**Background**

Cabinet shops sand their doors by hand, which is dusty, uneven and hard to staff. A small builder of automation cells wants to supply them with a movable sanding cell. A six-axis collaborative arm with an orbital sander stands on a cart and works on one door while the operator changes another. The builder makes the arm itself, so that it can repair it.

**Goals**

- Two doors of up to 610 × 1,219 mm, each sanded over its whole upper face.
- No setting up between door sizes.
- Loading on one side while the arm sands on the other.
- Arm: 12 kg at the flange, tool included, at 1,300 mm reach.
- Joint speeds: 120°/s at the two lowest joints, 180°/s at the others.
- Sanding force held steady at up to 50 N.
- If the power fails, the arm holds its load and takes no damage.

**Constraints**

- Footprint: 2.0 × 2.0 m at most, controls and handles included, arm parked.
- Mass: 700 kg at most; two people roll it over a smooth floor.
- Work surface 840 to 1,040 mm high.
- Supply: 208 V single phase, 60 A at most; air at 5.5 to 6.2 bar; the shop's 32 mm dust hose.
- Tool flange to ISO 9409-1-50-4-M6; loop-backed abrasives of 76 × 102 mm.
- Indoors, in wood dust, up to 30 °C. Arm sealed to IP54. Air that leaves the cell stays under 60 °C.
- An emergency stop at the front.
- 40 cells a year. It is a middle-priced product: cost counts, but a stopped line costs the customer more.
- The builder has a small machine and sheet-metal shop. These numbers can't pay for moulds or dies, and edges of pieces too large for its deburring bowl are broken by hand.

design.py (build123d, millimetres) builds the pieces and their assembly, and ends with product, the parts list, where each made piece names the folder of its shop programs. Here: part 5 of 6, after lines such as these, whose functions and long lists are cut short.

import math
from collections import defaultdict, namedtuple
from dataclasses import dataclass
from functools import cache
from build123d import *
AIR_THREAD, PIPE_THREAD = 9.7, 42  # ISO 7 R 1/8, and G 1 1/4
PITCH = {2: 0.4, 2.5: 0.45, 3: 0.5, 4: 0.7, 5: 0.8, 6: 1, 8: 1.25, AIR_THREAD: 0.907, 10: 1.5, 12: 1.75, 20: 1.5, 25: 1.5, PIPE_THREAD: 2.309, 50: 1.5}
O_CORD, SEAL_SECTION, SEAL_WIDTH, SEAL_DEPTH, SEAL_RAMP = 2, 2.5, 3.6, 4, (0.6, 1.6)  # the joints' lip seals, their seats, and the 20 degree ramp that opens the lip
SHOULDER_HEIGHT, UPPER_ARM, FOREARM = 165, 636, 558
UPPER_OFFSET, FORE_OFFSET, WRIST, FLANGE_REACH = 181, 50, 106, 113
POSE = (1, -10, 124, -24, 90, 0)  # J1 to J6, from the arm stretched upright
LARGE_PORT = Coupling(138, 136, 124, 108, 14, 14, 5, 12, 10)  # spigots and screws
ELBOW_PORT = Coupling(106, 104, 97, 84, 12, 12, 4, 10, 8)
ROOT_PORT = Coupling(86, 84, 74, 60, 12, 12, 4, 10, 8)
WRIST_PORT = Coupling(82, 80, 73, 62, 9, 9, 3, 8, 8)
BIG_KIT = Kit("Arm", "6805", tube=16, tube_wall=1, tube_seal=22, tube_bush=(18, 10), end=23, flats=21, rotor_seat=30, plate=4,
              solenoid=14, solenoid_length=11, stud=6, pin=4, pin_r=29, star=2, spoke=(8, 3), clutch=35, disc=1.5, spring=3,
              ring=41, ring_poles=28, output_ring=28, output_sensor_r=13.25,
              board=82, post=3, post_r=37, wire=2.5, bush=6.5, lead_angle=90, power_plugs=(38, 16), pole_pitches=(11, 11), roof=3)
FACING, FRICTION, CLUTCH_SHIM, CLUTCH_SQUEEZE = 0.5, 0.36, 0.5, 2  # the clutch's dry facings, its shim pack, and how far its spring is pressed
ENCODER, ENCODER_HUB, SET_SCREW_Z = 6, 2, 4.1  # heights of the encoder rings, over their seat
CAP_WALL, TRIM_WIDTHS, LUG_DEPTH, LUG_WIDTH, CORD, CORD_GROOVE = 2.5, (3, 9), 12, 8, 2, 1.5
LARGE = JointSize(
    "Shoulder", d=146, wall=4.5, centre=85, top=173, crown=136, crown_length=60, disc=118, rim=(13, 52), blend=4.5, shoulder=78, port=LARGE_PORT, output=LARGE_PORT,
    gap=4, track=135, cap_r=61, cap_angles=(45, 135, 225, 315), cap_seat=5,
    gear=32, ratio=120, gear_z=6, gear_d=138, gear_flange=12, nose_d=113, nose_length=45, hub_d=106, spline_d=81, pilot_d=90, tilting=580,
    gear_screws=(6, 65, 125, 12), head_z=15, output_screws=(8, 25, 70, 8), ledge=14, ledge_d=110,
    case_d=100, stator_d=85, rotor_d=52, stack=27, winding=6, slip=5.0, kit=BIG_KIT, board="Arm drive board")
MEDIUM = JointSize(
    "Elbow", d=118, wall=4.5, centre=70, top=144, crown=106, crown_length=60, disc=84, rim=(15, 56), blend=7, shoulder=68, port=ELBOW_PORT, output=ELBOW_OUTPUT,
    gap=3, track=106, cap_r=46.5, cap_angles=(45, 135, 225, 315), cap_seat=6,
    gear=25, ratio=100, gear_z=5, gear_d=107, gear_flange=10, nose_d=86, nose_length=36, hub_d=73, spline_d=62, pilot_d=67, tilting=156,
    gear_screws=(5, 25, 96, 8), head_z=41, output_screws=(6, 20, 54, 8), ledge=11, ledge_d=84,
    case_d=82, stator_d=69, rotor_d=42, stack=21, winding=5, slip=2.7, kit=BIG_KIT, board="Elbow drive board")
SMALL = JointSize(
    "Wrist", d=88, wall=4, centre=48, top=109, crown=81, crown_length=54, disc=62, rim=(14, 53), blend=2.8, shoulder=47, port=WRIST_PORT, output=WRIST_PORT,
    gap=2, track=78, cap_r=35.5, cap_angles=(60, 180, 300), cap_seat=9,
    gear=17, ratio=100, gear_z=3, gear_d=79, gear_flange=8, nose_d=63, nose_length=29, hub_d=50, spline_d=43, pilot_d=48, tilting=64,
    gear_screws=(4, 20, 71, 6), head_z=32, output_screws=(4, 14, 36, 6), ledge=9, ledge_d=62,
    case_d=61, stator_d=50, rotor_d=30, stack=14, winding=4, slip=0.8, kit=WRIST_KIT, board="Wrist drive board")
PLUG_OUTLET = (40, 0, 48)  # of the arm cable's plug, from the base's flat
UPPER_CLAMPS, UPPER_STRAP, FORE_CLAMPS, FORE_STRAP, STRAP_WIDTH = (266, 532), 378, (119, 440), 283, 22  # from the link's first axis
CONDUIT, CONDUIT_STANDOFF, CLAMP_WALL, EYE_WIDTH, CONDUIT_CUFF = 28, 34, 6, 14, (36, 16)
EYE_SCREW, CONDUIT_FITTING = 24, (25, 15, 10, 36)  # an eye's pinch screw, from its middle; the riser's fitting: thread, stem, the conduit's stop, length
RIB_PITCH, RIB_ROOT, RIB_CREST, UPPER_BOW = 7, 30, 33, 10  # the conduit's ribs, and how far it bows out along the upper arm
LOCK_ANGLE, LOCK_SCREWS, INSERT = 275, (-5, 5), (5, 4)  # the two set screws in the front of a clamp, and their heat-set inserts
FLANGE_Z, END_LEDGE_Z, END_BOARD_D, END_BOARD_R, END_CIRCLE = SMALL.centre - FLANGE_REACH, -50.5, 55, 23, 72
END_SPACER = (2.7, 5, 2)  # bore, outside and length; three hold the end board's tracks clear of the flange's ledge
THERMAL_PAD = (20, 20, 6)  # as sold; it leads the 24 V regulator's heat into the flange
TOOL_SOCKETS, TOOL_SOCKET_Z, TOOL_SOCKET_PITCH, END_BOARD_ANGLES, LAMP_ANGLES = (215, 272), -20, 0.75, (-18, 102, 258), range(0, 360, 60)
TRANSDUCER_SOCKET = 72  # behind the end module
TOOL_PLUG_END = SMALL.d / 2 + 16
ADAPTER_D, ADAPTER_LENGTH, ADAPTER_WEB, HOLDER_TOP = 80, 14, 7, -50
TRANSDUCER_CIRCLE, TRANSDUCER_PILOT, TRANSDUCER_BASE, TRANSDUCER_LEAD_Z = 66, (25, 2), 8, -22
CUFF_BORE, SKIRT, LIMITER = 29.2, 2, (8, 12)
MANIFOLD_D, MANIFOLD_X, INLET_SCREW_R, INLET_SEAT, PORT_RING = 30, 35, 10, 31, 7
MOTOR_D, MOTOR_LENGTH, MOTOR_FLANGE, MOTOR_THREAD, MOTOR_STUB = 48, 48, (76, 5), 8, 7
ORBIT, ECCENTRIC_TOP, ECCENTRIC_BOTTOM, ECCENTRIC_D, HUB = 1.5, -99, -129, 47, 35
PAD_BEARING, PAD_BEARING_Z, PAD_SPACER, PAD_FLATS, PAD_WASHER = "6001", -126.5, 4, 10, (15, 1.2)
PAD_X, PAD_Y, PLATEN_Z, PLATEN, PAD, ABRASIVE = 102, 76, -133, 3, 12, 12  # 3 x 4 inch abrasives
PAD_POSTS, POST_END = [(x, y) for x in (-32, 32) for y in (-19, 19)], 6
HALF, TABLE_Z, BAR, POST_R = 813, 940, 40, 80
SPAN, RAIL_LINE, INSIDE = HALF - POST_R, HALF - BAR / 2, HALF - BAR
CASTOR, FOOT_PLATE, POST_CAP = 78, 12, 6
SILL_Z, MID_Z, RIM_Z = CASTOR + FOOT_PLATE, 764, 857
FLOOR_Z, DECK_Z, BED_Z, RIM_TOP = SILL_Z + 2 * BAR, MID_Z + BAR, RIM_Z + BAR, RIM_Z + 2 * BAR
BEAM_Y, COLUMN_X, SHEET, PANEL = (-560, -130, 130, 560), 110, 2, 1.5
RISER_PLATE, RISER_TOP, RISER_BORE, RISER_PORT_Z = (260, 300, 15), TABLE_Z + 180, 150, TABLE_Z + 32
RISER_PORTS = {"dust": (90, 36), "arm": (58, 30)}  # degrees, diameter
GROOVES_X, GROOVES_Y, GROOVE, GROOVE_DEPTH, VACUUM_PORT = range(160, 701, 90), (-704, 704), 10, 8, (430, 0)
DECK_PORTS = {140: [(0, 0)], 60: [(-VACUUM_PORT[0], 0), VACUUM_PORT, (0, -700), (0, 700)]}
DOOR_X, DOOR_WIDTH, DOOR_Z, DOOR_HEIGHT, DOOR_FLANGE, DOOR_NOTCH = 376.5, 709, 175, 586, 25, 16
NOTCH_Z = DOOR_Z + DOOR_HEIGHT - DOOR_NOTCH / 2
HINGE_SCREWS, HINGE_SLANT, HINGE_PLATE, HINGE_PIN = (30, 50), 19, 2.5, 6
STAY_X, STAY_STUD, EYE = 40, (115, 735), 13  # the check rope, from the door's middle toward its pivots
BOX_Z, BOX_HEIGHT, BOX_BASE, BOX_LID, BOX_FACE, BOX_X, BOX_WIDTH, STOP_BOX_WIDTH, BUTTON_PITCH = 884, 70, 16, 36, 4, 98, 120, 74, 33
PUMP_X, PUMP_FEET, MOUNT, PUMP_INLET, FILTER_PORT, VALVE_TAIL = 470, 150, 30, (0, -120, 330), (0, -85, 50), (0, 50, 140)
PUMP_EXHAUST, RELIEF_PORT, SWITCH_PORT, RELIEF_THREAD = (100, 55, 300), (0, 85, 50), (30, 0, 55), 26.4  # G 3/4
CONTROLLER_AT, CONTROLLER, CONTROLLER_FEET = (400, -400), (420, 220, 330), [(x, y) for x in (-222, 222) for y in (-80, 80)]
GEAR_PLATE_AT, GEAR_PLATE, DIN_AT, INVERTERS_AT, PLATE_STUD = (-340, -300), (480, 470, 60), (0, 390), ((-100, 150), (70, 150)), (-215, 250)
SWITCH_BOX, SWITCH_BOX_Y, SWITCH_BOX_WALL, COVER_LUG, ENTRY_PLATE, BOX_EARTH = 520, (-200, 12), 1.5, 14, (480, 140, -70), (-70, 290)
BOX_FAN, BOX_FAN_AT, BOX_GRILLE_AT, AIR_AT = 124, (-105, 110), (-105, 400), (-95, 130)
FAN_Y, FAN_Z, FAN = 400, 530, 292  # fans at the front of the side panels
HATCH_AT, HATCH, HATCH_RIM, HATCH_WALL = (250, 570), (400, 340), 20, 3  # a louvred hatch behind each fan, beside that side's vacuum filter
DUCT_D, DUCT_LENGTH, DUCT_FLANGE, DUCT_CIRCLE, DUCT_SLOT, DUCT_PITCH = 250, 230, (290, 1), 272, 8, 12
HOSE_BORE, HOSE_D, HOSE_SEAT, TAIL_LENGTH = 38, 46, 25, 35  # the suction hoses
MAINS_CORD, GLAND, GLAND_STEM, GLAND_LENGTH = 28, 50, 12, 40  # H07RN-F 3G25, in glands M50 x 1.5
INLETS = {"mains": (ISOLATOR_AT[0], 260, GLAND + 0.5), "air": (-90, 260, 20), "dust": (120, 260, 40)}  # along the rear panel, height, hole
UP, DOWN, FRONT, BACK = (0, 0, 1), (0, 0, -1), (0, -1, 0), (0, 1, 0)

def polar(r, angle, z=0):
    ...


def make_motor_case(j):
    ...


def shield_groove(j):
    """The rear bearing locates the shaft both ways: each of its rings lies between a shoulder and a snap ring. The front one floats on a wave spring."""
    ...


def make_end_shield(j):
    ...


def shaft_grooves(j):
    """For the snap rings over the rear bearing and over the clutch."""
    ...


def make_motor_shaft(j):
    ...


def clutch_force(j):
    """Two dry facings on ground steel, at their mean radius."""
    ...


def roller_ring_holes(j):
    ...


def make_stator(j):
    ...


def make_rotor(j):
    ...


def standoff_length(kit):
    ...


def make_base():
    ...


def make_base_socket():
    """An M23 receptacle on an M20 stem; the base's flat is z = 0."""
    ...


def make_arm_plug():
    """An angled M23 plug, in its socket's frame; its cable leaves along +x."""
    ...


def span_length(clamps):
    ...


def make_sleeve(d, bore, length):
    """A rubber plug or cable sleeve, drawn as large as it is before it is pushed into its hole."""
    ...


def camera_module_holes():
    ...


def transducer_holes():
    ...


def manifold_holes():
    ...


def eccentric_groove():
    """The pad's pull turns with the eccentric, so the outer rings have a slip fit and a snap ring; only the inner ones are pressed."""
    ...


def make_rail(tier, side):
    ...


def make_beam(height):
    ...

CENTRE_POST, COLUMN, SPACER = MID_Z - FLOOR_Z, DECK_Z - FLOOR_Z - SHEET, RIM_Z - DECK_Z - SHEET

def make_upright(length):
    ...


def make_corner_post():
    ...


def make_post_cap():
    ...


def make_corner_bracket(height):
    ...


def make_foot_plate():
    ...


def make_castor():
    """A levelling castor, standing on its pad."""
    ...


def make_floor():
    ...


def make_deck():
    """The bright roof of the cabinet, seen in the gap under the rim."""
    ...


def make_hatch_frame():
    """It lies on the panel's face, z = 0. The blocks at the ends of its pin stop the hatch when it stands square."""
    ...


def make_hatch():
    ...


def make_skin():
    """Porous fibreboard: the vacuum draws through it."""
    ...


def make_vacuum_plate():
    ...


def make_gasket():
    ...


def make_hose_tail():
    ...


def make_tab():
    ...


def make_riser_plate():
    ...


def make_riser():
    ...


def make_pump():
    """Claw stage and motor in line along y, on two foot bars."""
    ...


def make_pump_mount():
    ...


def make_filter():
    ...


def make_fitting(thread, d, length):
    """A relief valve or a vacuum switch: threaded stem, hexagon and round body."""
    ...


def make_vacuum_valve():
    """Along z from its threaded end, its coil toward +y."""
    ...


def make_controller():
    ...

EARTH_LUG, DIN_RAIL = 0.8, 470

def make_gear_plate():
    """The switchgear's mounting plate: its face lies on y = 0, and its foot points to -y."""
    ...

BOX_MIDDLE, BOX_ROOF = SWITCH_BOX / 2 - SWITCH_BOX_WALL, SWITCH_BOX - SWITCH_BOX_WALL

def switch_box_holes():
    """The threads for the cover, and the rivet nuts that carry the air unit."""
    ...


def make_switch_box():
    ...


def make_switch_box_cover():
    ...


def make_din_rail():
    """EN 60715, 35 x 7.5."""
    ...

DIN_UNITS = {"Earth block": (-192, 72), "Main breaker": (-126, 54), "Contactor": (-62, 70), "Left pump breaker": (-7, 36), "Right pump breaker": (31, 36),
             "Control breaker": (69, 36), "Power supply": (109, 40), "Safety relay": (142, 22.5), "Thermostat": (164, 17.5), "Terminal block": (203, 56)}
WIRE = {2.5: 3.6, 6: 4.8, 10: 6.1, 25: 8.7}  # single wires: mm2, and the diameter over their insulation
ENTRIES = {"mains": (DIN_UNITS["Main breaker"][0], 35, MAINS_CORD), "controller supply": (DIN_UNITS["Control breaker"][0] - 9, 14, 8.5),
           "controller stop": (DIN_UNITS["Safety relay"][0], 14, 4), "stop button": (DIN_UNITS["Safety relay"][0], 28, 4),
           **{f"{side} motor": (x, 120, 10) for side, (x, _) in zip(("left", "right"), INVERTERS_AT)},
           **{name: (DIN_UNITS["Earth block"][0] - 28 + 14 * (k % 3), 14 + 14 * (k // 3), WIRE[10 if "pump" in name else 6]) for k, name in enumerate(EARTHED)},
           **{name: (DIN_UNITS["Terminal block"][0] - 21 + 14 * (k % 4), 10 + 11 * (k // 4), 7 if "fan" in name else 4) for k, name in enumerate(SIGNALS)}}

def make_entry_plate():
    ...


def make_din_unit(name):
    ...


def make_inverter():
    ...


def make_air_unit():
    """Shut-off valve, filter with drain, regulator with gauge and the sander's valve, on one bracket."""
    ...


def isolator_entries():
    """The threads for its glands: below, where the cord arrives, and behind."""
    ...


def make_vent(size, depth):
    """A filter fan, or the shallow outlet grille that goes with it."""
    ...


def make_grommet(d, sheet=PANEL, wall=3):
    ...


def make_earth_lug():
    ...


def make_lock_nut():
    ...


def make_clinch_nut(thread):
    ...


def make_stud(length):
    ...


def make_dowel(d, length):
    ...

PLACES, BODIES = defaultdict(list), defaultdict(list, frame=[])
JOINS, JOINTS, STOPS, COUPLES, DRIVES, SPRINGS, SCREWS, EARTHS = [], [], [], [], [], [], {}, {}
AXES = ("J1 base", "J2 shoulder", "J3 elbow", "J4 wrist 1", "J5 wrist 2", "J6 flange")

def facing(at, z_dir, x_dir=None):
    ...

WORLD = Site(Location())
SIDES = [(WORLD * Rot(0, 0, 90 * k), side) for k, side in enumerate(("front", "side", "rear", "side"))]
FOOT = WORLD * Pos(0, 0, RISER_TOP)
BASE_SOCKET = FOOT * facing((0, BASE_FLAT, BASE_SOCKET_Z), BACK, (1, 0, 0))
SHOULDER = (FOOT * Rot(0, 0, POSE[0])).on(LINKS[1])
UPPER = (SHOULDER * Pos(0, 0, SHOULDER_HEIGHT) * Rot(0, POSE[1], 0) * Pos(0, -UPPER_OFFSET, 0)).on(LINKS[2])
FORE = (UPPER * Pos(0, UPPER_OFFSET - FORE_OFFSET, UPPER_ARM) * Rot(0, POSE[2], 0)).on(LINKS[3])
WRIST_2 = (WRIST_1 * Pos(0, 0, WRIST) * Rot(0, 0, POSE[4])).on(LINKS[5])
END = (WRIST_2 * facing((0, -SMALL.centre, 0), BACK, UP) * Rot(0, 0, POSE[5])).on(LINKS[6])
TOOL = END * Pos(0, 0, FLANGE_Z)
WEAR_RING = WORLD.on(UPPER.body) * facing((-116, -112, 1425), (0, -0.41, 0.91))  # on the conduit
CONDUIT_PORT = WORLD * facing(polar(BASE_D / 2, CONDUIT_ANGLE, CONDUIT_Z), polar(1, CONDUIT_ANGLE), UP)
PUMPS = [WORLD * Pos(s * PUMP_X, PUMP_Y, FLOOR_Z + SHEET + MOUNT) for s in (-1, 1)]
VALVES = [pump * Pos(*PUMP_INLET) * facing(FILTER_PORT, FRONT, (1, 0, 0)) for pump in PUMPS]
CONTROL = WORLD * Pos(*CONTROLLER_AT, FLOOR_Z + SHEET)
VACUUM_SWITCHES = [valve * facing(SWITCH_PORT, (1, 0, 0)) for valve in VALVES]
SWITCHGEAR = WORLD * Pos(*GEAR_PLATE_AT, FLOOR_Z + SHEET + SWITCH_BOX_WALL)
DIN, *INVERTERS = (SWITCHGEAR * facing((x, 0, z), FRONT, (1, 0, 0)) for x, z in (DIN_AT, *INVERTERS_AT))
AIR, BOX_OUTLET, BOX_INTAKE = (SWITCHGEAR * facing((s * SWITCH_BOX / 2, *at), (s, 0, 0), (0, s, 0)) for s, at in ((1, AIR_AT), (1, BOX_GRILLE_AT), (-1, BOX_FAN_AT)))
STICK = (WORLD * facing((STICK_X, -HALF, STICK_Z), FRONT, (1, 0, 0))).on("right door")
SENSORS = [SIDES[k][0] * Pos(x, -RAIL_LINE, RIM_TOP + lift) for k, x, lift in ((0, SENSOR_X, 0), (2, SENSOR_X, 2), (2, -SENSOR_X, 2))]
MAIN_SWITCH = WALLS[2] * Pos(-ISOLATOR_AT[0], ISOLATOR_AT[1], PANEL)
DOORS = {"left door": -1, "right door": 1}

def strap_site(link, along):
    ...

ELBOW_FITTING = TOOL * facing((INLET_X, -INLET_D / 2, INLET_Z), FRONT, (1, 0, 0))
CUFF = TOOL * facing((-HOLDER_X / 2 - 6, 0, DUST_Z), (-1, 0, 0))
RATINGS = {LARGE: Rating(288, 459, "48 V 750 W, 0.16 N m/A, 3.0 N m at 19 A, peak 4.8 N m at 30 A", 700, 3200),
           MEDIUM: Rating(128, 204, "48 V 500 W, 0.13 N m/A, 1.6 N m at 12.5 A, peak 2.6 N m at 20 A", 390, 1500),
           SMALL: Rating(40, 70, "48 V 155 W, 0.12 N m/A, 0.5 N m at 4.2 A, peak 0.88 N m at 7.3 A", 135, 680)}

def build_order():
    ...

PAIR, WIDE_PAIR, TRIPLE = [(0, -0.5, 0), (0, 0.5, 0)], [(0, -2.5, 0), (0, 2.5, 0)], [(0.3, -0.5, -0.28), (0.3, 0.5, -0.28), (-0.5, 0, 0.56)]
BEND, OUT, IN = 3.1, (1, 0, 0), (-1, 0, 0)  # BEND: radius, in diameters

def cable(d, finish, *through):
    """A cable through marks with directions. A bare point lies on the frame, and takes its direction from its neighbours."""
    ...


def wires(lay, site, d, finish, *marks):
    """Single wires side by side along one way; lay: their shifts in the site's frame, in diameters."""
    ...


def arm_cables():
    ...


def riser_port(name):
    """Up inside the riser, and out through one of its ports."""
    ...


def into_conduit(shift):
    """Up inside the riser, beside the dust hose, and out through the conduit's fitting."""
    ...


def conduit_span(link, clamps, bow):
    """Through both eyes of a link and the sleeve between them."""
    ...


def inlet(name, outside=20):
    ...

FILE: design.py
def dress_pack():
    """The conduit and the dust hose, outside the arm."""
    # The air tube and the tool lead run on unbroken inside the conduit, where they are not drawn, and its free loops and the hose are drawn without ribs
    # The conduit is fast in the riser's fitting and in all four eyes. It has 920 from the fitting to the first eye and 460 over the elbow, where the stations ask for 800 and 450
    # The hose's loops stand out behind the arm: 515 long over the elbow and 690 over the wrist, where the stations' corners ask for 480 and 655
    upper, fore, wrist = (WORLD.on(link.body) for link in (UPPER, FORE, WRIST_2))
    loop = lambda link, along, d: strap_site(link, along).via((0, d / 2 + 20, 0), UP)
    mouth = lambda y: FORE.via((-62, y, FOREARM - 30), (0.2, -0.1, 1))
    behind, sensed = END * Rot(0, 0, TRANSDUCER_SOCKET), FLANGE_Z + TRANSDUCER_LEAD_Z
    return [
        cable(CONDUIT, "#1d1e20 rubber", *[CONDUIT_PORT.via((0, 0, z), UP) for z in CONDUIT_FITTING[2:]], WORLD.via((-62, 210, 1032), (-0.55, 0.3, -0.78)),
              WORLD.via((-124, 183, 963), (-0.59, -0.72, -0.36)), WORLD.via((-169, 98, 978), (-0.17, -0.74, 0.65)), SHOULDER.via((-141, 5, 1157 - RISER_TOP), (0.19, -0.41, 0.89)),
              WEAR_RING.via((0, 0, 0), UP), *conduit_span(UPPER, UPPER_CLAMPS, UPPER_BOW), upper.via((-171, -90, 1866), (0.1, 1, 0)), upper.via((-158, 0, 1858), (0.35, 0.93, 0.05)),
              fore.via((-104, 50, 1895), (0.72, -0.08, 0.68)), fore.via((-47, -3, 1938), (0.62, -0.75, 0.25)), *conduit_span(FORE, FORE_CLAMPS, 0), mouth(-4)),
        cable(32, "#8d8f90 plastic", *inlet("dust"), (110, 300, 300), WORLD.via((0, -30, 640), UP), *riser_port("dust"), WORLD.via((0, 270, 1130), UP),
              SHOULDER.via((-35, 125, 1380 - RISER_TOP), (-0.15, -0.85, 0.5)), upper.via((-70, -80, 1490), (-0.25, -0.55, 0.8)), loop(UPPER, UPPER_STRAP, ELBOW_PORT.d),
              upper.via((-137, -79, 1761), (0, 0.75, 0.7)), upper.via((-88, 19, 1818), (0.75, 0.6, 0.25)), fore.via((33, 48, 1830), (1, -0.2, 0)), loop(FORE, FORE_STRAP, WRIST_PORT.d),
              fore.via((226, 70, 1740), (0.2, 0.8, -0.6)), fore.via((230, 132, 1665), (0.1, 0.35, -0.95)), fore.via((248, 110, 1552), (0.2, -0.65, -0.7)),
              wrist.via((262, -3, 1510), (0.1, -1, 0)), wrist.via((288, -95, 1510), (0.55, -0.85, -0.05)), CUFF.via((0, 0, 54), DOWN), CUFF.via((0, 0, 27), DOWN)),
        cable(8, "#3f8fe0 plastic", mouth(0), wrist.via((490, -85, 1715), (1, -0.3, -0.55)), wrist.via((596, -135, 1651), (0.7, -0.4, -0.65)),
              TOOL.via((141, -28, -25), DOWN), ELBOW_FITTING.via((20, 0, 12), IN), ELBOW_FITTING.via((8, 0, 12), IN)),
        cable(4, "black rubber", mouth(-10), END.on(wrist.body).via((0, 52, 62), (1, -0.1, -0.45)), END.on(wrist.body).via((52, 0, 24), (0, -1, -0.5)),
              TOOL.via((28, -46, 45), (-0.5, -0.3, -0.8)), TOOL.via((-8, -52, 10), (-1, 0.05, -0.1)), END.via(polar(76, TOOL_SOCKETS[0], TOOL_SOCKET_Z - 16), UP),
              END.via(polar(TOOL_PLUG_END, TOOL_SOCKETS[0], TOOL_SOCKET_Z), polar(-1, TOOL_SOCKETS[0]))),  # the tool output, to the air valve
        cable(4, "black rubber", behind.via((TOOL_PLUG_END, 0, TOOL_SOCKET_Z), OUT), *[behind.via((TOOL_PLUG_END + 16, 0, z), DOWN) for z in (TOOL_SOCKET_Z - 16, sensed + 18)],
              behind.via((ADAPTER_D / 2 + 6, 0, sensed), IN)),  # the force transducer's supply and signal
        cable(12, "black rubber", CONTROL.via((-150, CONTROLLER[1] / 2, 280), BACK), (190, -60, 560), *riser_port("arm"),
              BASE_SOCKET.via((96, 105, 62), FRONT), BASE_SOCKET.via((94, 54, 54), (0, -1, -0.15)), BASE_SOCKET.via(PLUG_OUTLET, IN))]


EARTH, LUG_BARREL = "#9bc53d rubber", (0, -9.5, 7)
EARTH_WAYS = {"Floor-1": [(-525, -378, 738), (-50, -420, 740), (55, -428, 640)], "Deck-1": [(-505, -362, 730), (-10, -405, 735)],
              "Rear panel-1": [(-510, -280, 765), (-200, -190, 770), (-10, -150, 765), (20, 500, 740), (75, 720, 715)],
              "Side panel-1": [(-510, -305, 755), (100, -220, 740), (690, -100, 715)], "Side panel-2": [(-595, -285, 740), (-700, -105, 725)],
              "Left door-1": [(-555, -400, 725), (-650, -560, 690), (-690, -640, 400), (-680, -660, 240), (-635, -740, 235)],
              "Door-1": [(-510, -395, 750), (-60, -520, 730), (450, -600, 640), (640, -630, 310), (630, -730, 235)]}


def door_stays():
    """A wire rope from the mid rail to each door. It hangs in a loop while the door is shut, and comes taut at 100 degrees, before the door strikes the post."""
    stays, (x, z), low = [], STAY_STUD, 584
    for name, s in DOORS.items():
        frame = WORLD * Pos(s * DOOR_X, -HALF, 0)
        stays.append(cable(2, "steel", *[frame.via((s * STAY_X, BAR / 2, height), DOWN) for height in (MID_Z - EYE - 10.5, low)],
                           frame.via((s * (STAY_X + x) / 2, 13, low - (x - STAY_X) / 2), (s, -0.2, 0)), *[frame.on(name).via((s * x, 6, height), UP) for height in (low, z - 12)]))
    return stays


def din(name, side, way, x=0, depth=35):
    """The upper (side 1) or lower terminals of a unit on the rail; way: 1 leaves them, -1 arrives."""
    return DIN.via((DIN_UNITS[name][0] + x, 45 * side, depth), (0, side * way, 0))


def link(a, b, side, depth, shifts=(0, 0)):
    """A loop over or under the rail, from one unit to another."""
    xa, xb = (DIN_UNITS[name][0] + shift for name, shift in zip((a, b), shifts))
    turn = math.copysign(min(abs(xb - xa) / 2, 34), xb - xa)
    crest = [DIN.via((x, side * (45 + abs(turn)), depth), (turn, 0, 0)) for x in dict.fromkeys((xa + turn, xb - turn))]
    return [din(a, side, 1, shifts[0], depth), *crest, din(b, side, -1, shifts[1], depth)]


def switch_box_wiring():
    pair = lambda mm2, *marks: wires(PAIR, WORLD, WIRE[mm2], "black rubber", *marks)
    earth = lambda x, *marks: cable(WIRE[10], EARTH, din("Earth block", -1, 1, x, 45), *marks)
    cables = [
        *pair(25, *link("Main breaker", "Contactor", -1, 40)), *pair(10, *link("Main breaker", "Control breaker", -1, 20, (14, 0))),
        *pair(10, *link("Contactor", "Left pump breaker", 1, 42)), *pair(10, *link("Contactor", "Right pump breaker", 1, 22)),
        *pair(2.5, *link("Control breaker", "Power supply", 1, 30, (9, 0))), *pair(2.5, *link("Control breaker", "Terminal block", 1, 47)),
        cable(WIRE[25], EARTH, *link("Main breaker", "Earth block", 1, 13, (10, 20))),  # the cord's earth core
        cable(4, "black rubber", *link("Power supply", "Terminal block", -1, 22, (0, -20))), cable(3, "black rubber", *link("Power supply", "Safety relay", -1, 44)),
        cable(3, "black rubber", *link("Safety relay", "Contactor", -1, 33, (0, 24))), *wires(PAIR, WORLD, 2, "grey rubber", *link("Thermostat", "Terminal block", -1, 44, (0, -18))),
        earth(-23, EARTHS["Switchgear plate-1"].via(LUG_BARREL, DOWN)), earth(-8, SWITCHGEAR.via((SWITCH_BOX_WALL + 10 - SWITCH_BOX / 2, *BOX_EARTH), IN)),
        cable(4, "grey rubber", din("Terminal block", -1, 1, 20, 9), *[DIN.via((x, -95, 9), IN) for x in (175, -150)], BOX_INTAKE.via((0, BOX_FAN / 2 - 6, -45), FRONT))]
    for k, (side, inverter) in enumerate(zip(("Left", "Right"), INVERTERS)):
        x, top = INVERTERS_AT[k][0], lambda u, depth: inverter.via((u, 110, depth), FRONT)
        cables += [*pair(6, din(f"{side} pump breaker", -1, 1, 0, 46), top(55 - 80 * k, 50)),
                   earth(8 + 16 * k, *[DIN.via((u, -88, 85), OUT) for u in (-120, x - 95) if k], top(-55, 85)),
                   cable(4, "grey rubber", din("Terminal block", -1, 1, 16 - 16 * k, 45), *[DIN.via((u, 8 * k - 104, 68), IN) for u in (165, x + 50)], top(25, 68))]  # run and fault
    return cables


def from_box(name, finish, *marks, start=None):
    """A cable from its terminals up through the box's roof, and on."""
    x, depth, d = ENTRIES[name]
    return cable(d, finish, start or DIN.via((x, 45, depth), BACK), SWITCHGEAR.via((x, -depth, BOX_ROOF + 5), UP), *marks)


def station_cables(k):
    """A pump's motor cable and earth wire, its hose, and the leads of its station."""
    s, side, pump, valve = 2 * k - 1, ("left", "right")[k], PUMPS[k], VALVES[k]
    aisle = lambda lane, z: [(lane - 25, -215, z), (lane, -100, z), (lane + 90, 5 - lane, z)]  # between the columns, to the right
    motor, earth, coil, switch = ([[(-410, -370, 765), (-370, 0, 770), (-400, 400, 740)], [(-560, -270, 745), (-590, 0, 745), (-570, 380, 720)],
                                   [(-160, -275, 745), (-330, 70, 745)], [(-175, -280, 735), (-250, -20, 680), (-310, 80, 595)]],
                                  [[(-230, -375, 775), *aisle(-20, 775), (330, 130, 770), (420, 410, 740)], [(-520, -300, 750), (-430, -290, 765), *aisle(-40, 762), (320, 150, 760), (420, 380, 730)],
                                   [(-130, -295, 750), *aisle(20, 750), (380, 85, 750)], [(-115, -300, 740), *aisle(40, 740), (520, -55, 740), (630, 40, 640)]])[k]
    return [from_box(f"{side} motor", "black rubber", *motor, pump.via((0, 170, 310), DOWN), start=INVERTERS[k].via((0, 110, ENTRIES[f"{side} motor"][1]), BACK)),
            from_box(f"{side} pump", EARTH, *earth, pump.via((-30, 135, 298), DOWN)), from_box(f"{side} valve", "grey rubber", *coil, valve.via((0, 80, 35), FRONT)),
            from_box(f"{side} switch", "grey rubber", *switch, VACUUM_SWITCHES[k].via((0, 0, 50), DOWN)),
            cable(HOSE_D, "grey plastic", valve.via(VALVE_TAIL, BACK), WORLD.via((s * (VACUUM_PORT[0] + 2), 0, DECK_Z), (-0.12 * s, 0, 1)),
                  WORLD.via((s * VACUUM_PORT[0], 0, BED_Z - TAIL_LENGTH), UP))]


def cart_cables():
    def to_box(x):
        return [WORLD.via((x / 6, -695, DECK_Z), UP), WORLD.via((x, 12 - INSIDE, RIM_Z + BAR / 2), FRONT), WORLD.via((x, -HALF - 3, RIM_Z + BAR / 2), FRONT),
                WORLD.via((x * 0.97, -HALF - 22, BOX_Z - 5), FRONT)]

    side = lambda y: CONTROL.via((-CONTROLLER[0] / 2, y, 250), OUT)
    x, z, _ = INLETS["mains"]
    feed, onward = ([(MAIN_SWITCH * facing(hole.at, hole.way)).via((0, 0, along), UP) for along in (-GLAND_LENGTH, hole.depth)] for hole in isolator_entries())
    cables = [
        cable(MAINS_CORD, "black rubber", *inlet("mains", GLAND_LENGTH + 20), WORLD.via((x, HALF - 130, z + 100), UP), *feed),
        from_box("mains", "black rubber", WORLD.via((-557, -335, 788), IN), *[WORLD.via((x, y, 788), BACK) for y in (-232, 380)], *onward),
        *switch_box_wiring(), *station_cables(0), *station_cables(1),
        from_box("controller supply", "black rubber", (-235, -335, 745), (-30, -400, 720), (80, -420, 480), side(-20)),
        from_box("controller stop", "yellow rubber", (-170, -335, 730), (-30, -440, 715), (90, -450, 480), side(-50)),
        from_box("controller", "grey rubber", (-105, -330, 725), (-20, -365, 705), (90, -380, 480), side(20)),
        from_box("stop button", "yellow rubber", (-185, -355, 730), (-40, -630, 735), *to_box(0)),
        from_box("left fan", "black rubber", (-195, -355, 735), (-670, -400, 740), WORLD.via((80 - HALF, -FAN_Y, FAN_Z + FAN / 2 - 6), DOWN)),
        from_box("right fan", "black rubber", (-75, -328, 730), (10, -340, 750), (670, -395, 740), WORLD.via((HALF - 80, -FAN_Y, FAN_Z + FAN / 2 - 6), DOWN)),
        *[from_box(sheet, EARTH, *way, EARTHS[sheet].via(LUG_BARREL, DOWN)) for sheet, way in EARTH_WAYS.items()],
        cable(4, "black rubber", AIR.via((70, 44, 30), BACK), (-20, -200, 560), *into_conduit(4.5)),
        cable(8, "#3f8fe0 plastic", *inlet("air"), (-60, 300, 280), AIR.via((90, 30, 35), IN)),
        cable(8, "#3f8fe0 plastic", AIR.via((90, 12, 18), OUT), (-30, -190, 450), *into_conduit(-2.5)),
        # About a metre of the hand controller's lead lies loose on the floor: the open door draws out half a metre, and the rest is for teaching the arm.
        cable(6, "black rubber", STICK.via((0, 68, 12), BACK), *[WORLD.on(STICK.body).via((DOOR_X, y - HALF, NOTCH_Z), BACK) for y in (-4, 8)],
              WORLD.on(STICK.body).via((DOOR_X, -745, 690), DOWN), WORLD.via((385, -735, 260), DOWN), WORLD.via((470, -730, 177), OUT), WORLD.via((620, -730, 177), OUT),
              WORLD.via((695, -655, 177), BACK), WORLD.via((620, -580, 177), IN), WORLD.via((240, -580, 177), IN), WORLD.via((150, -640, 270), (0, -0.5, 1)), (310, -680, 410),
              CONTROL.via((0, -CONTROLLER[1] / 2, 250), BACK))]
    for s, name in ((-1, "left buttons"), (1, "right buttons")):
        cables += [from_box(name, "grey rubber", (14 * s - 120, -360, 725), (20 * s - 30, -630, 730), *to_box(s * BOX_X)),
                   *wires(WIDE_PAIR, WORLD, 2, "grey rubber", *[WORLD.via((s * BOX_X + u * (BUTTON_PITCH / 2 - 9.5), -HALF - 30, BOX_Z), OUT) for u in (-1, 1)])]
    for k, sensor in enumerate(SENSORS):
        x, y, _ = sensor.point()
        y = math.copysign(700, y)
        way = [(-85 - 10 * k, -280, 755), (-10, -160, 755), (0, 620, 745)] if y > 0 else [(-120, -365, 735), (-10, -630, 740)]
        cables.append(from_box(f"sensor {k}", "grey rubber", *way, WORLD.via((x / 50, y, DECK_Z), UP), (x / 6, y, 835), sensor.via((-math.copysign(60, -x * y), 33, -95), (-x * y, 0, 0)),
                               sensor.via((0, 33, -10), UP), sensor.via((0, 23, 4), FRONT)))
    return cables


def all_cables():
    return arm_cables() + dress_pack() + cart_cables() + door_stays()


# ================================================================ list of pieces
GREY, DARK, SILVER, WHITE, BLACK = "#8b8e93 paint", "#74767a paint", "#d4d6d9 paint", "#f1f1ee paint", "#26272b plastic"
WROUGHT, EXTRUDED, CAST, ANODISED = "aluminium 6061-T6", "aluminium 6063-T6", "aluminium A356", "anodised aluminium"


def made(material, finish, *names):
    return {name: {"folder": name.lower().replace(" ", "_"), "material": material, "finish": finish} for name in names}


def bought(what, finish, grams, material="steel", **more):
    return {"bought": what, "finish": finish, "material": material, "grams": round(grams, 1), **more}


def thread(male, d, start, end, pitch=None):
    return {"male": male, "d": d, "pitch": pitch or PITCH[d], "from": list(start), "to": list(end)}


def threads_of(holes):
    return [thread(False, h.d, h.at, Vector(h.at) + Vector(h.way) * h.depth) for h in holes]


def snap_ring_piece(groove):
    return bought(f"flat wire snap ring for a {groove.mouth:g} {'shaft' if groove.floor < groove.mouth else 'bore'}", "blackened steel", 0.042 * groove.mouth, "spring steel", flexible=True)


def joint_pieces(j):
    size, rating, kit = j.name, RATINGS[j], j.kit
    gear = f"strain wave reducer size {j.gear}, {j.ratio}:1, hollow, sealed, with crossed roller bearing for a tilting moment of {j.tilting} N m"
    motor = f"frameless servo motor {j.stator_d} x {j.stack}, {rating.motor}"
    spring = f"nested wave spring {kit.end + 0.5} x {kit.clutch - 1}, {kit.spring + CLUTCH_SQUEEZE:.1f} free, {kit.spring:.1f} fitted at {round(clutch_force(j), -1):.0f} N"
    return {
        **made(CAST, GREY, f"{size} housing"), **made("resin", DARK, f"{size} cap"), **made("resin", SILVER, f"{size} trim ring"),
        **made(WROUGHT, ANODISED, f"{size} output flange"), **made(WROUGHT, "aluminium", f"{size} motor case", f"{size} end shield"),
        **made("stainless steel 304", "steel", f"{size} cable tube"),
        **made("steel C45", "blackened steel", f"{size} motor shaft"), **made("acetal (POM)", BLACK, f"{size} seal ring"), **made("FR4", "green plastic", j.board),
        f"{size} circular spline": bought(gear, "steel", 0.34 * rating.gear_grams), f"{size} output bearing outer ring": bought(gear, "steel", 0.15 * rating.gear_grams),
        f"{size} output bearing inner ring": bought(gear, "steel", 0.35 * rating.gear_grams, threads=threads_of(roller_ring_holes(j))),
        f"{size} flexspline": bought(gear, "steel", 0.04 * rating.gear_grams), f"{size} wave generator": bought(gear, "steel", 0.12 * rating.gear_grams),
        f"{size} lip seal": bought(gear, "black rubber", kit.tube_seal / 20, "rubber FKM"),
        f"{size} joint seal": bought(f"slim rotary shaft lip seal {j.track} x {j.seal_d:g} x {SEAL_WIDTH}, steel-cased, greased", "black rubber", j.track / 25, "rubber NBR"),
        f"{size} clutch spring": bought(spring, "steel", 1 + 1.2 * j.slip, "spring steel"),
        f"{size} stator": bought(motor, "copper", 0.7 * rating.motor_grams), f"{size} rotor": bought(motor, "blackened steel", 0.3 * rating.motor_grams),
        f"{size} cap gasket": bought(f"foam cord {CORD}, joined to a ring of {j.d}", "black rubber", 0.005 * j.d, "foam"),
        f"{size} joint band": band_piece(j.output, "#d4d6d9 plastic")}


def band_piece(c, finish):
    return bought(f"flat rubber band {0.95 * c.neck:.0f} x {c.band}, drawn stretched to {c.neck}", finish, 0.002 * c.d * c.band * (c.d - c.neck), "rubber")


def kit_pieces(j):
    kit = j.kit
    name, length, scale, (over_bearing, over_clutch) = kit.name, standoff_length(kit), kit.board / BIG_KIT.board, shaft_grooves(j)
    solenoid = f"pull solenoid {kit.solenoid} x {kit.solenoid_length}, 48 V 2 W, with spring-applied brake pin"
    return {
        **made("stainless steel 420", "steel", f"{name} brake star"), **made("stainless steel 304", "steel", f"{name} clutch disc"),
        f"{name} clutch facing": bought(f"dry friction facing {kit.end + 0.5} x {kit.clutch - 0.5} x {FACING}, friction 0.30 to 0.45", "#5a4a36 plastic", 0.5 * scale**2, "phenolic laminate"),
        f"{name} clutch shim": bought(f"shim rings {kit.end} x {kit.clutch - 5}, a pack of {CLUTCH_SHIM} in steps of 0.1", "steel", 1.1 * scale**2),
        f"{name} bearing inner ring": {"bought": f"BEARING {kit.bearing}"}, f"{name} bearing outer ring": {"bought": f"BEARING {kit.bearing}"},  # sealed on both sides
        f"{name} shield snap ring": snap_ring_piece(shield_groove(j)), f"{name} shaft snap ring": snap_ring_piece(over_bearing), f"{name} clutch snap ring": snap_ring_piece(over_clutch),
        f"{name} tube bush": bought(f"wrapped bush ISO 3547, PTFE lined, {kit.tube} x {kit.tube_bush[0]} x {kit.tube_bush[1]}", "bronze", 3.6 * scale**3, "bronze"),
        f"{name} lead bush": bought(f"insulating cable bush for a {kit.bush} hole", "white plastic", 0.1, "PA6"),
        f"{name} wave spring": bought(f"wave spring for bearing {kit.bearing}, 2.4 free, 1.0 fitted", "steel", 1.5 * scale),
        f"{name} brake solenoid": bought(solenoid, "zinc steel", 13 * scale**3, threads=[thread(True, kit.stud, (0, 0, 0), (0, 0, -kit.stud))]),
        f"{name} brake pin": bought(solenoid, "steel", 1.5 * scale**3),
        f"{name} motor encoder ring": bought(f"magnetic encoder ring {kit.ring}, N35SH, {kit.ring_poles} poles on its face, on a non-magnetic stainless hub, bore {kit.end}", "blackened steel", 14 * scale**2),
        f"{name} output encoder ring": bought(f"absolute magnetic encoder ring {kit.output_ring}, N35SH, 2 poles across, on a set screw hub, bore {kit.tube}", "blackened steel", 10 * scale**3,
                                              threads=[thread(False, 2, *[(d / 2, 0, SET_SCREW_Z) for d in (kit.output_ring, kit.tube)])]),
        f"{name} standoff": bought(f"hexagon spacer M{kit.post} x {length:g}, male and female", "brass", 4 * scale**2, "brass",
                                   threads=[thread(True, kit.post, (0, 0, 0), (0, 0, -kit.plate)), thread(False, kit.post, (0, 0, length), (0, 0, length - 10))])}


def tool_pieces():
    motor, post = "flanged vane air motor 48 x 48 with manifold inlet, 6.2 bar, 10000 rpm clockwise, 200 W, with its bearings", "waisted rubber mount 8 x 23, M3 both ends"
    pad = "screw-on backing pad 3 x 4 inch, with hook face"
    return {
        **made(WROUGHT, GREY, "Upper arm tube", "Forearm tube"), **made(CAST, GREY, "Forearm root"), **made(WROUGHT, "#aeb2b8 paint", "Base"),
        **made(WROUGHT, ANODISED, "End housing", "Tool flange"), **made("acrylic", "#a9b8ff plastic", "Light ring"), **made("FR4", "green plastic", "End board"),
        **made("resin", SILVER, "Camera shell", "Lens plate"), **made(WROUGHT, "#2c2e33 paint", "Tool adapter", "Air inlet", "Platen"),
        **made("PETG", BLACK, "Sander holder", "Dust shroud", "Upper arm conduit clamp", "Forearm conduit clamp"),
        **made("steel C45", "blackened steel", "Eccentric", "Pad spindle"),
        **{f"{name} tube band": band_piece(c, "#55575b plastic") for name, c in (("Shoulder", LARGE_PORT), ("Elbow", ELBOW_PORT), ("Root", ROOT_PORT), ("Wrist", WRIST_PORT))},
        "Upper arm strap": bought("hook-and-loop strap 20 x 550 with hose loop", "black fabric", 14, "fabric"),
        "Forearm strap": bought("hook-and-loop strap 20 x 450 with hose loop", "black fabric", 12, "fabric"),
        "Conduit cuff": bought(f"rubber wear ring for corrugated conduit {CONDUIT}", "black rubber", 7, "rubber"),
        "Conduit fitting": bought(f"straight conduit fitting {CONDUIT}, M25 x 1.5, with locking claws", BLACK, 22, "PA6", threads=[thread(True, CONDUIT_FITTING[0], (0, 0, 0), (0, 0, -CONDUIT_FITTING[1]))]),
        **{f"{name} conduit sleeve": bought(f"slit ribbed wear sleeve for conduit {CONDUIT}, {span_length(clamps)} long", "#1d1e20 rubber", span_length(clamps) / 8, "TPU")
           for name, clamps in (("Upper arm", UPPER_CLAMPS), ("Forearm", FORE_CLAMPS))},
        "Base socket": bought("hybrid socket M23 on an M20 stem: four 28 A power pins (two to a pole), earth, bus and camera pairs", "chrome", 55, "brass",
                              threads=[thread(True, 20, (0, 0, 0), (0, 0, -10)), thread(True, 23, (0, 0, 6), (0, 0, 18), 1)]),
        "Arm plug": bought("angled hybrid plug M23 with cable clamp", "chrome", 150, "zinc", threads=[thread(False, 23, (0, 0, 8), (0, 0, 18), 1)]),
        "Camera lead plug": bought("in-line plug and socket, 5 poles, 1 mm pitch, keyed", "white plastic", 0.4, "PA6"),
        "Tool socket": bought("tool port socket, 8 poles, 24 V 1.5 A, M10 x 0.75 body", BLACK, 5, "brass",
                              threads=[thread(True, 10, (0, 0, 0), (0, 0, -12), TOOL_SOCKET_PITCH), thread(False, 8, (0, 0, 4), (0, 0, -2), 1)]),
        "Tool plug": bought("moulded cable plug M8, 8 poles, keyed", BLACK, 4, "brass", threads=[thread(True, 8, (0, 0, 4), (0, 0, -1), 1)]),
        "Camera module": bought("colour camera module, 5 megapixels, autofocus, USB 5 V 1.5 W", BLACK, 70, "aluminium", threads=threads_of(camera_module_holes())),
        "Camera light": bought("LED ring light 34, 5 V 1 W", "white plastic", 3, "PC"), "Camera button": bought("sealed push button 10, snap-in", "chrome", 3, "PC"),
        "End board spacer": bought("round spacer {} x {} x {}".format(*END_SPACER), "brass", 0.24, "brass"),
        "Thermal pad": bought("soft insulating thermal pad {} x {} x {}, 3 W/m K, self-adhesive, drawn squeezed".format(*THERMAL_PAD), "grey rubber", 7, "silicone"),
        "Camera plug": bought("rubber plug for an 8 hole", "#d4d6d9 plastic", 0.2, "rubber"),
        "Air motor": bought(motor, "aluminium", 360, threads=threads_of(manifold_holes())), "Port O-ring": {"bought": f"ORING {PORT_RING}x{O_CORD}"},
        "Air motor rotor": bought(motor, "steel", 110, threads=[thread(True, MOTOR_THREAD, (0, 0, ECCENTRIC_TOP), (0, 0, ECCENTRIC_TOP - MOTOR_STUB))]),
        "Force transducer": bought("force transducer 80 x 36, 500 N, IP65, with amplifier: 24 V 1 W in, 0 to 10 V out", "#2c2e33 paint", 300, "aluminium", threads=threads_of(transducer_holes())),
        "Compression limiter": bought(f"headed compression limiter for M5, {LIMITER[1]} long, knurled, heat-set", "brass", 3, "brass"),
        "Dust skirt": bought(f"self-adhesive foam strip 3 x 3 with a slip film, drawn squeezed to {SKIRT}", "black rubber", 0.5, "foam"),
        **{f"Pad bearing {side} ring": {"bought": f"BEARING {PAD_BEARING}"} for side in ("inner", "outer")},  # sealed, with C3 clearance
        "Pad bearing spacer": bought(f"bearing spacer 12 x 16 x {PAD_SPACER}", "steel", 2.7), "Pad snap ring": snap_ring_piece(eccentric_groove()),
        "Pad washer": bought("large washer ISO 7093, M5", "zinc steel", 1.5),
        "Pad post": bought(post, "black rubber", 0.4, "rubber"), "Pad post end": bought(post, "zinc steel", 2, threads=[thread(False, 3, (0, 0, 0), (0, 0, POST_END))]),
        "Backing plate": bought(pad, BLACK, 13, "PA6-GF30"), "Backing pad": bought(pad, "#d2343c plastic", 15, "foam"), "Hook face": bought(pad, "black fabric", 2, "fabric"),
        "Pad nut": {"bought": "CLINCH M3"},
        "Abrasive": bought("loop-backed foam abrasive 3 x 4 inch", "#85868a plastic", 9, "foam"),
        "Hose cuff": bought("hose cuff 30 to 32", "black rubber", 25, "rubber"),
        "Air elbow": bought("push-in elbow 8, R 1/8, with sealant", "brass", 18, "brass", threads=[thread(True, AIR_THREAD, (0, 0, 0), (0, 0, -9))]),
        "Lock nut": {"bought": "ISO10511 M4"}, "Set screw M2x4": {"bought": "ISO4026 M2x4"}, "Set screw M4x6": {"bought": "ISO4026 M4x6", "finish": "zinc steel"},
        "Heat-set insert": {"bought": f"INSERT M4x{INSERT[1]}"}, "Dowel 4x8": {"bought": "ISO2338 4x8"}, "Dowel 4x10": {"bought": "ISO2338 4x10"}, "Dowel 6x12": {"bought": "ISO2338 6x12"}}

def cart_pieces():
    hinge, latch = f"concealed pivot hinge, pin {HINGE_PIN}, greased", "flush slide latch with spring and finger pull, snap-in"
    hatch = f"louvred access door {HATCH[0]} x {HATCH[1]} in its frame, with 18 louvres 164 x 9, hinge and magnetic catch"
    start, stop, stick = "push button 22 mm, green, 24 V 3 A", "emergency stop button 22 mm, two break contacts, 24 V 3 A", "hand controller with emergency stop, 24 V"
    neck = [thread(True, 22, (0, 0, 0), (0, 0, -12), 1)]
    inlet, outlet, port, relief, gauge = (Vector(at) for at in (PUMP_INLET, PUMP_EXHAUST, FILTER_PORT, RELIEF_PORT, SWITCH_PORT))
    isolator = "enclosed main switch, two poles, 208 V 80 A, IP65, with lockable handle"
    return {
        **made(EXTRUDED, ANODISED, "Corner post", "Front sill rail", "Side sill rail", "Rear sill rail", "Front mid rail", "Mid rail", "Front rim rail", "Side rim rail",
               "Rear rim rail", "Floor beam", "Table beam", "Centre post", "Column", "Column spacer"),
        **made(WROUGHT, ANODISED, "Post cap", "Edge tab", "Riser"), **made("aluminium 5052-H32", "polished aluminium", "Deck"),
        **made("mild steel S235", "zinc steel", "Corner bracket", "Narrow bracket", "Foot plate", "Riser plate"),
        **made("galvanised steel DX51D", "zinc steel", "Floor", "Switchgear plate"), **made("steel DC01", WHITE, "Door", "Left door", "Side panel", "Rear panel"),
        **made("plywood", "plywood", "Vacuum plate"),
        **made("MDF", "maple", "Table skin"),  # pale fibreboard, skimmed on its faces and sealed round its edges, without veneer
        **made("PETG", BLACK, "Button box base", "Stop box base"), **made("PETG", "white plastic", "Button box lid", "Stop box lid", "Sensor guard"),
        "Castor": bought("levelling castor 50, 280 kg, M12 stem", "#e4e0d4 paint", 750, "aluminium", threads=[thread(True, 12, (0, 0, CASTOR), (0, 0, CASTOR + FOOT_PLATE - 0.5))]),
        "Hinge": bought(hinge, "zinc steel", 20), "Hinge leaf": bought(hinge, "zinc steel", 34), "Door catch": bought("magnetic door catch, 10 N", BLACK, 25, "PA6"),
        "Hatch frame": bought(hatch, "light grey plastic", 150, "ABS"), "Hatch": bought(hatch, "light grey plastic", 350, "ABS"),
        "Latch": bought(latch, "#85878a plastic", 18, "PA6"), "Latch slide": bought(latch, "#a6a8ab plastic", 16, "PA6"),
        "Station gasket": bought("foam gasket cord 6 x 5.5, joined to a ring", "black rubber", 25, "foam"), "Hose tail": bought("flanged hose tail 38", "grey plastic", 40, "PVC"),
        "Button switch": bought(start, "chrome", 30, "PA6", threads=neck), "Green button": bought(start, "#0b7d5c plastic", 3, "PA6"),
        "Stop switch": bought(stop, "yellow plastic", 35, "PA6", threads=neck), "Stop mushroom": bought(stop, "#e8431f plastic", 18, "PA6"),
        "Switch nut": bought("ring nut M22 x 1", BLACK, 2, "PA6", threads=[thread(False, 22, (0, 0, -BOX_FACE), (0, 0, -BOX_FACE - 6), 1)]),
        "Hand controller": bought(stick, BLACK, 180, "ABS"), "Hand stop collar": bought(stick, "yellow plastic", 10, "ABS"), "Hand stop mushroom": bought(stick, "#d8321f plastic", 12, "ABS"),
        "Magnet": {"bought": "MAGNET 25x5"}, "Door sensor": bought("laser distance sensor, 1.5 m, 24 V 1 W", BLACK, 40, "ABS"),
        "Vacuum pump": bought("claw vacuum pump 119 m3/h, 95 kPa, with silencer, air-cooled 208 V 3 kW three-phase motor and thermal cut-out", "grey paint", 75000, "cast iron",
                              threads=[thread(False, PIPE_THREAD, at, at - Vector(0, 0, depth)) for at, depth in ((inlet, 30), (outlet, 22))]),
        "Pump mount": bought("rubber mount 40 x 30, M6 stud and M6 thread", "black rubber", 70, threads=[thread(True, 6, (0, 0, 0), (0, 0, -12)), thread(False, 6, (0, 0, MOUNT), (0, 0, MOUNT - 10))]),
        "Vacuum filter": bought("vacuum filter G 1 1/4 with clear lid, check valve and gauge", "#b9c4cc plastic", 1500, "PC",
                                threads=[thread(True, PIPE_THREAD, (0, 0, 0), (0, 0, -20)), thread(False, PIPE_THREAD, port, port + Vector(0, 24, 0)),
                                         thread(False, RELIEF_THREAD, relief, relief - Vector(0, 18, 0), 1.814)]),
        "Relief valve": bought("vacuum relief valve G 3/4, opens at 80 kPa", "brass", 300, "brass", threads=[thread(True, RELIEF_THREAD, (0, 0, 0), (0, 0, -10), 1.814)]),
        "Vacuum switch": bought("vacuum switch G 1/8, 24 V 0.2 A", BLACK, 60, "PA6", threads=[thread(True, AIR_THREAD, (0, 0, 0), (0, 0, -10))]),
        "Vacuum valve": bought("3/2 solenoid vacuum valve G 1 1/4, which vents its station when shut, 24 V 10 W", "aluminium", 900, "aluminium",
                               threads=[thread(True, PIPE_THREAD, (0, 0, 0), (0, 0, -18)), thread(False, AIR_THREAD, gauge, gauge - Vector(13, 0, 0))]),
        "Controller": bought("arm controller, 208 V in, 48 V 1500 W out, with two-channel stop input", "dark grey paint", 13800),
        "Inverter": bought("inverter, 208 V 22 A single phase to three phases, 3 kW 14 A, with DC choke, motor overload trip and fan", "dark grey plastic", 2800, "ABS"),
        "Switch box": bought(f"steel enclosure {SWITCH_BOX} x {SWITCH_BOX} x {SWITCH_BOX_Y[1] - SWITCH_BOX_Y[0]}, IP54, with earth bolt and cut-outs", "light grey paint", 7400,
                             threads=threads_of(switch_box_holes())),
        "Switch box cover": bought("enclosure cover with gasket, earthed by its screws", "light grey paint", 3400),
        "Cable entry plate": bought("membrane cable entry grommet plate, IP54", "black rubber", 550, "rubber"),
        "Main switch": bought(isolator, "yellow plastic", 750, "PA6", threads=threads_of(isolator_entries())), "Main switch handle": bought(isolator, "#d8321f plastic", 35, "PA6"),
        "Air unit": bought("air service unit G 1/4: shut-off, filter, regulator and 24 V 2 W valve", "aluminium", 1100, "aluminium"),
        "Mounting rail": bought(f"mounting rail EN 60715 35 x 7.5 x {DIN_RAIL}", "zinc steel", 110), "Main breaker": bought("circuit breaker, two poles, 208 V 80 A", "white plastic", 400, "PA6"),
        "Power supply": bought("rail power supply 208 V to 24 V 5 A", "grey plastic", 450, "PA6"), "Safety relay": bought("safety relay, two channels, 24 V", "yellow plastic", 180, "PA6"),
        "Contactor": bought("contactor 80 A, 24 V coil", "grey plastic", 700, "PA6"), "Terminal block": bought("three-level terminal blocks, 24 A, with 2 A fuses for the 24 V leads", "grey plastic", 200, "PA6"),
        "Earth block": bought("earth terminal blocks to 25 mm2, bonded to the rail", "#9bc53d plastic", 300, "PA6"), "Thermostat": bought("cabinet thermostat, opens at 45 C, 24 V 1 A", "grey plastic", 40, "PA6"),
        "Control breaker": bought("circuit breaker, two poles, 208 V 16 A", "white plastic", 230, "PA6"), "Pump breaker": bought("circuit breaker, two poles, 208 V 32 A", "white plastic", 230, "PA6"),
        "Filter fan": bought(f"snap-in filter fan {FAN}, 900 m3/h, 208 V 145 W", "light grey plastic", 4000, "ABS"),
        "Box fan": bought(f"snap-in filter fan {BOX_FAN}, 100 m3/h, 24 V 10 W, IP54", "light grey plastic", 450, "ABS"),
        "Box outlet filter": bought(f"snap-in outlet filter {BOX_FAN}, IP54", "light grey plastic", 150, "ABS"),
        "Exhaust diffuser": bought("exhaust diffuser G 1 1/4 with union and lagged bend", "zinc steel", 1300, threads=[thread(True, PIPE_THREAD, (0, 0, 0), (0, 0, -18))]),
        "Exhaust duct": bought(f"flanged duct spigot {DUCT_D} x {DUCT_LENGTH}, galvanised", "zinc steel", 1250),
        "Suction hose cuff": bought(f"soft cuff of a spiral suction hose {HOSE_BORE} x {HOSE_D}", "grey plastic", 16, "rubber"), "Hose clip": bought("worm drive hose clip DIN 3017, 32 to 50", "zinc steel", 25),
        "Clinch nut": {"bought": "CLINCH M4"}, "Earth stud": {"bought": "STUD M4x8"}, "Clinch stud": {"bought": "STUD M4x12", "finish": WHITE},  # its flush head is touched in with the sheet's paint
        "Stay lug": bought("swaged eye M4 for a 2 mm wire rope", "zinc steel", 2),
        "Stay eye": bought("eye bolt M6 x 10", "zinc steel", 16, threads=[thread(True, 6, (0, 0, 0), (0, 0, -10))]),
        "Mains gland": bought(f"cable gland M{GLAND} x 1.5 for cords of 27 to 35", BLACK, 75, "PA6", threads=[thread(True, GLAND, (0, 0, 0), (0, 0, -GLAND_STEM))]),
        "Gland nut": bought(f"gland lock nut M{GLAND} x 1.5", BLACK, 10, "PA6", threads=[thread(False, GLAND, (0, 0, 0), (0, 0, 7))]),
        "Riser sleeve": bought("slit rubber cable sleeve 30 x 23", "black rubber", 16, "rubber"), "Rail sleeve": bought("rubber cable sleeve 8 x 40", "black rubber", 2, "rubber"),
        **{f"Deck grommet {d}": bought(f"edge grommet {d}", "black rubber", d / 10, "rubber") for d in DECK_PORTS},
        "Earth lug": bought("serrated earth ring lug M4", "brass", 2, "brass"), "Door grommet": bought("slit snap bushing 16, through which a 6 mm cable slides", BLACK, 2, "PA6"),
        "Air grommet": bought("grommet 20", "black rubber", 2, "rubber"), "Hose grommet": bought("grommet 40", "black rubber", 4, "rubber")}


def all_pieces():
    return {**joint_pieces(LARGE), **joint_pieces(MEDIUM), **joint_pieces(SMALL), **kit_pieces(LARGE), **kit_pieces(SMALL), **tool_pieces(), **cart_pieces(), **SCREWS}


def pad_over(x, y, height, turns):
    """The joints' moves that hold the pad level and square, at a height over a spot of the table."""
    side = FORE_OFFSET + WRIST
    out = math.sqrt(x * x + y * y - side * side)
    swing = math.degrees(math.atan2(y, x) + math.atan2(side, out))
    reach, rise = out - WRIST, TABLE_Z + height - (PLATEN_Z - PAD - ABRASIVE) + FLANGE_REACH - RISER_TOP - SHOULDER_HEIGHT
    elbow = math.acos((reach**2 + rise**2 - UPPER_ARM**2 - FOREARM**2) / (2 * UPPER_ARM * FOREARM))
    lean = math.degrees(math.atan2(reach, rise) - math.atan2(FOREARM * math.sin(elbow), UPPER_ARM + FOREARM * math.cos(elbow)))
    angles = (swing, lean, math.degrees(elbow), 90 - lean - math.degrees(elbow), 90, -swing)
    return {**{axis: round(a - drawn, 1) for axis, a, drawn in zip(AXES, angles, POSE)}, "sander spindle": 360 * turns}


def sanding_show():
    """Down to a 19 mm door on the right station, along one stile, across and back along the other, then up, with the pad tipped to shed dust."""
    path = [(660, -500), (660, -170), (660, 170), (660, 500), (420, 500), (420, 170), (420, -170), (420, -500)]
    strokes = [{"move": pad_over(x, y, 19, 2 * k + 1), "seconds": 0.6, "steady": True} for k, (x, y) in enumerate(path)]
    return [{"move": pad_over(*path[0], 150, 0), "seconds": 1.2}, *strokes, {"move": {**pad_over(*path[-1], 350, 16), AXES[4]: -60, AXES[5]: 90}, "seconds": 1.2},
            {"move": dict.fromkeys(AXES, 0), "seconds": 1.2}]


def copies(name, piece):
    return [place * piece for place in PLACES[name]]


if __name__ == "__main__":
    order = build_order()
    assembly = Compound(children=[
        *copies("Corner post", make_corner_post()),  # Corner post
        *copies("Front sill rail", make_rail("sill", "front")),  # Front sill rail
        *copies("Side sill rail", make_rail("sill", "side")),  # Side sill rail
        *copies("Rear sill rail", make_rail("sill", "rear")),  # Rear sill rail
        *copies("Corner bracket", make_corner_bracket(2 * BAR)),  # Corner bracket
        *copies("Floor beam", make_beam(2 * BAR)),  # Floor beam
        *copies("Foot plate", make_foot_plate()),  # Foot plate
        *copies("Castor", make_castor()),  # Castor
        *copies("Floor", make_floor()),  # Floor
        *copies("Clinch nut", make_clinch_nut(4)),  # Clinch nut
        *copies("Earth stud", make_stud(8)),  # Earth stud
        *copies("Clinch stud", make_stud(12)),  # Clinch stud
        *copies("Earth lug", make_earth_lug()),  # Earth lug
        *copies("Lock nut", make_lock_nut()),  # Lock nut
        *copies("Hatch frame", make_hatch_frame()),  # Hatch frame
        *copies("Hatch", make_hatch()),  # Hatch
        *copies("Column", make_upright(COLUMN)),  # Column
        *copies("Centre post", make_upright(CENTRE_POST)),  # Centre post
        *copies("Switchgear plate", make_gear_plate()),  # Switchgear plate
        *copies("Pump mount", make_pump_mount()),  # Pump mount
        *copies("Vacuum pump", make_pump()),  # Vacuum pump
        *copies("Vacuum filter", make_filter()),  # Vacuum filter
        *copies("Vacuum valve", make_vacuum_valve()),  # Vacuum valve
        *copies("Relief valve", make_fitting(RELIEF_THREAD, 32, 70)),  # Relief valve
        *copies("Vacuum switch", make_fitting(AIR_THREAD, 24, 50)),  # Vacuum switch
        *copies("Controller", make_controller()),  # Controller
        *copies("Mounting rail", make_din_rail()),  # Mounting rail
        *copies("Inverter", make_inverter()),  # Inverter
        *copies("Air unit", make_air_unit()),  # Air unit
        *copies("Main breaker", make_din_unit("Main breaker")),  # Main breaker
        *copies("Control breaker", make_din_unit("Control breaker")),  # Control breaker
        *copies("Power supply", make_din_unit("Power supply")),  # Power supply
        *copies("Safety relay", make_din_unit("Safety relay")),  # Safety relay
        *copies("Contactor", make_din_unit("Contactor")),  # Contactor
        *copies("Terminal block", make_din_unit("Terminal block")),  # Terminal block
        *copies("Pump breaker", make_din_unit("Left pump breaker")),  # Pump breaker
        *copies("Earth block", make_din_unit("Earth block")),  # Earth block
        *copies("Thermostat", make_din_unit("Thermostat")),  # Thermostat
        *copies("Switch box", make_switch_box()),  # Switch box
        *copies("Switch box cover", make_switch_box_cover()),  # Switch box cover
        *copies("Cable entry plate", make_entry_plate()),  # Cable entry plate
        *copies("Box fan", make_vent(BOX_FAN, 60)),  # Box fan
        *copies("Box outlet filter", make_vent(BOX_FAN, 18)),  # Box outlet filter
        *copies("Deck", make_deck()),  # Deck
        *copies("Deck grommet 140", make_grommet(140, SHEET)),  # Deck grommet 140
        *copies("Deck grommet 60", make_grommet(60, SHEET)),  # Deck grommet 60
        *copies("Front mid rail", make_rail("mid", "front")),  # Front mid rail
        *copies("Mid rail", make_rail("mid", "side")),  # Mid rail
        *copies("Narrow bracket", make_corner_bracket(BAR)),  # Narrow bracket
        *copies("Column spacer", make_upright(SPACER)),  # Column spacer
        *copies("Front rim rail", make_rail("rim", "front")),  # Front rim rail
        *copies("Side rim rail", make_rail("rim", "side")),  # Side rim rail
        *copies("Rear rim rail", make_rail("rim", "rear")),  # Rear rim rail
        *copies("Table beam", make_beam(BAR)),  # Table beam
        *copies("Post cap", make_post_cap()),  # Post cap
        *copies("Riser plate", make_riser_plate()),  # Riser plate
        *copies("Riser", make_riser()),  # Riser
        *copies("Riser sleeve", make_sleeve(RISER_PORTS["arm"][1], 12.4, 23)),  # Riser sleeve
        *copies("Vacuum plate", make_vacuum_plate()),  # Vacuum plate
        *copies("Hose tail", make_hose_tail()),  # Hose tail
        *copies("Edge tab", make_tab()),  # Edge tab
        *copies("Station gasket", make_gasket()),  # Station gasket
        *copies("Table skin", make_skin()),  # Table skin
        *copies("Dowel 6x12", make_dowel(6, 12)),  # Dowel 6x12
        *copies("Base", make_base()),  # Base
        *copies("Base socket", make_base_socket()),  # Base socket
        *copies("Arm plug", make_arm_plug()),  # Arm plug
        *copies("Shoulder motor shaft", make_motor_shaft(LARGE)),  # Shoulder motor shaft
        *copies("Shoulder motor case", make_motor_case(LARGE)),  # Shoulder motor case
        *copies("Shoulder end shield", make_end_shield(LARGE)),  # Shoulder end shield
        *copies("Shoulder stator", make_stator(LARGE)),  # Shoulder stator
        *copies("Shoulder rotor", make_rotor(LARGE)),  # Shoulder rotor
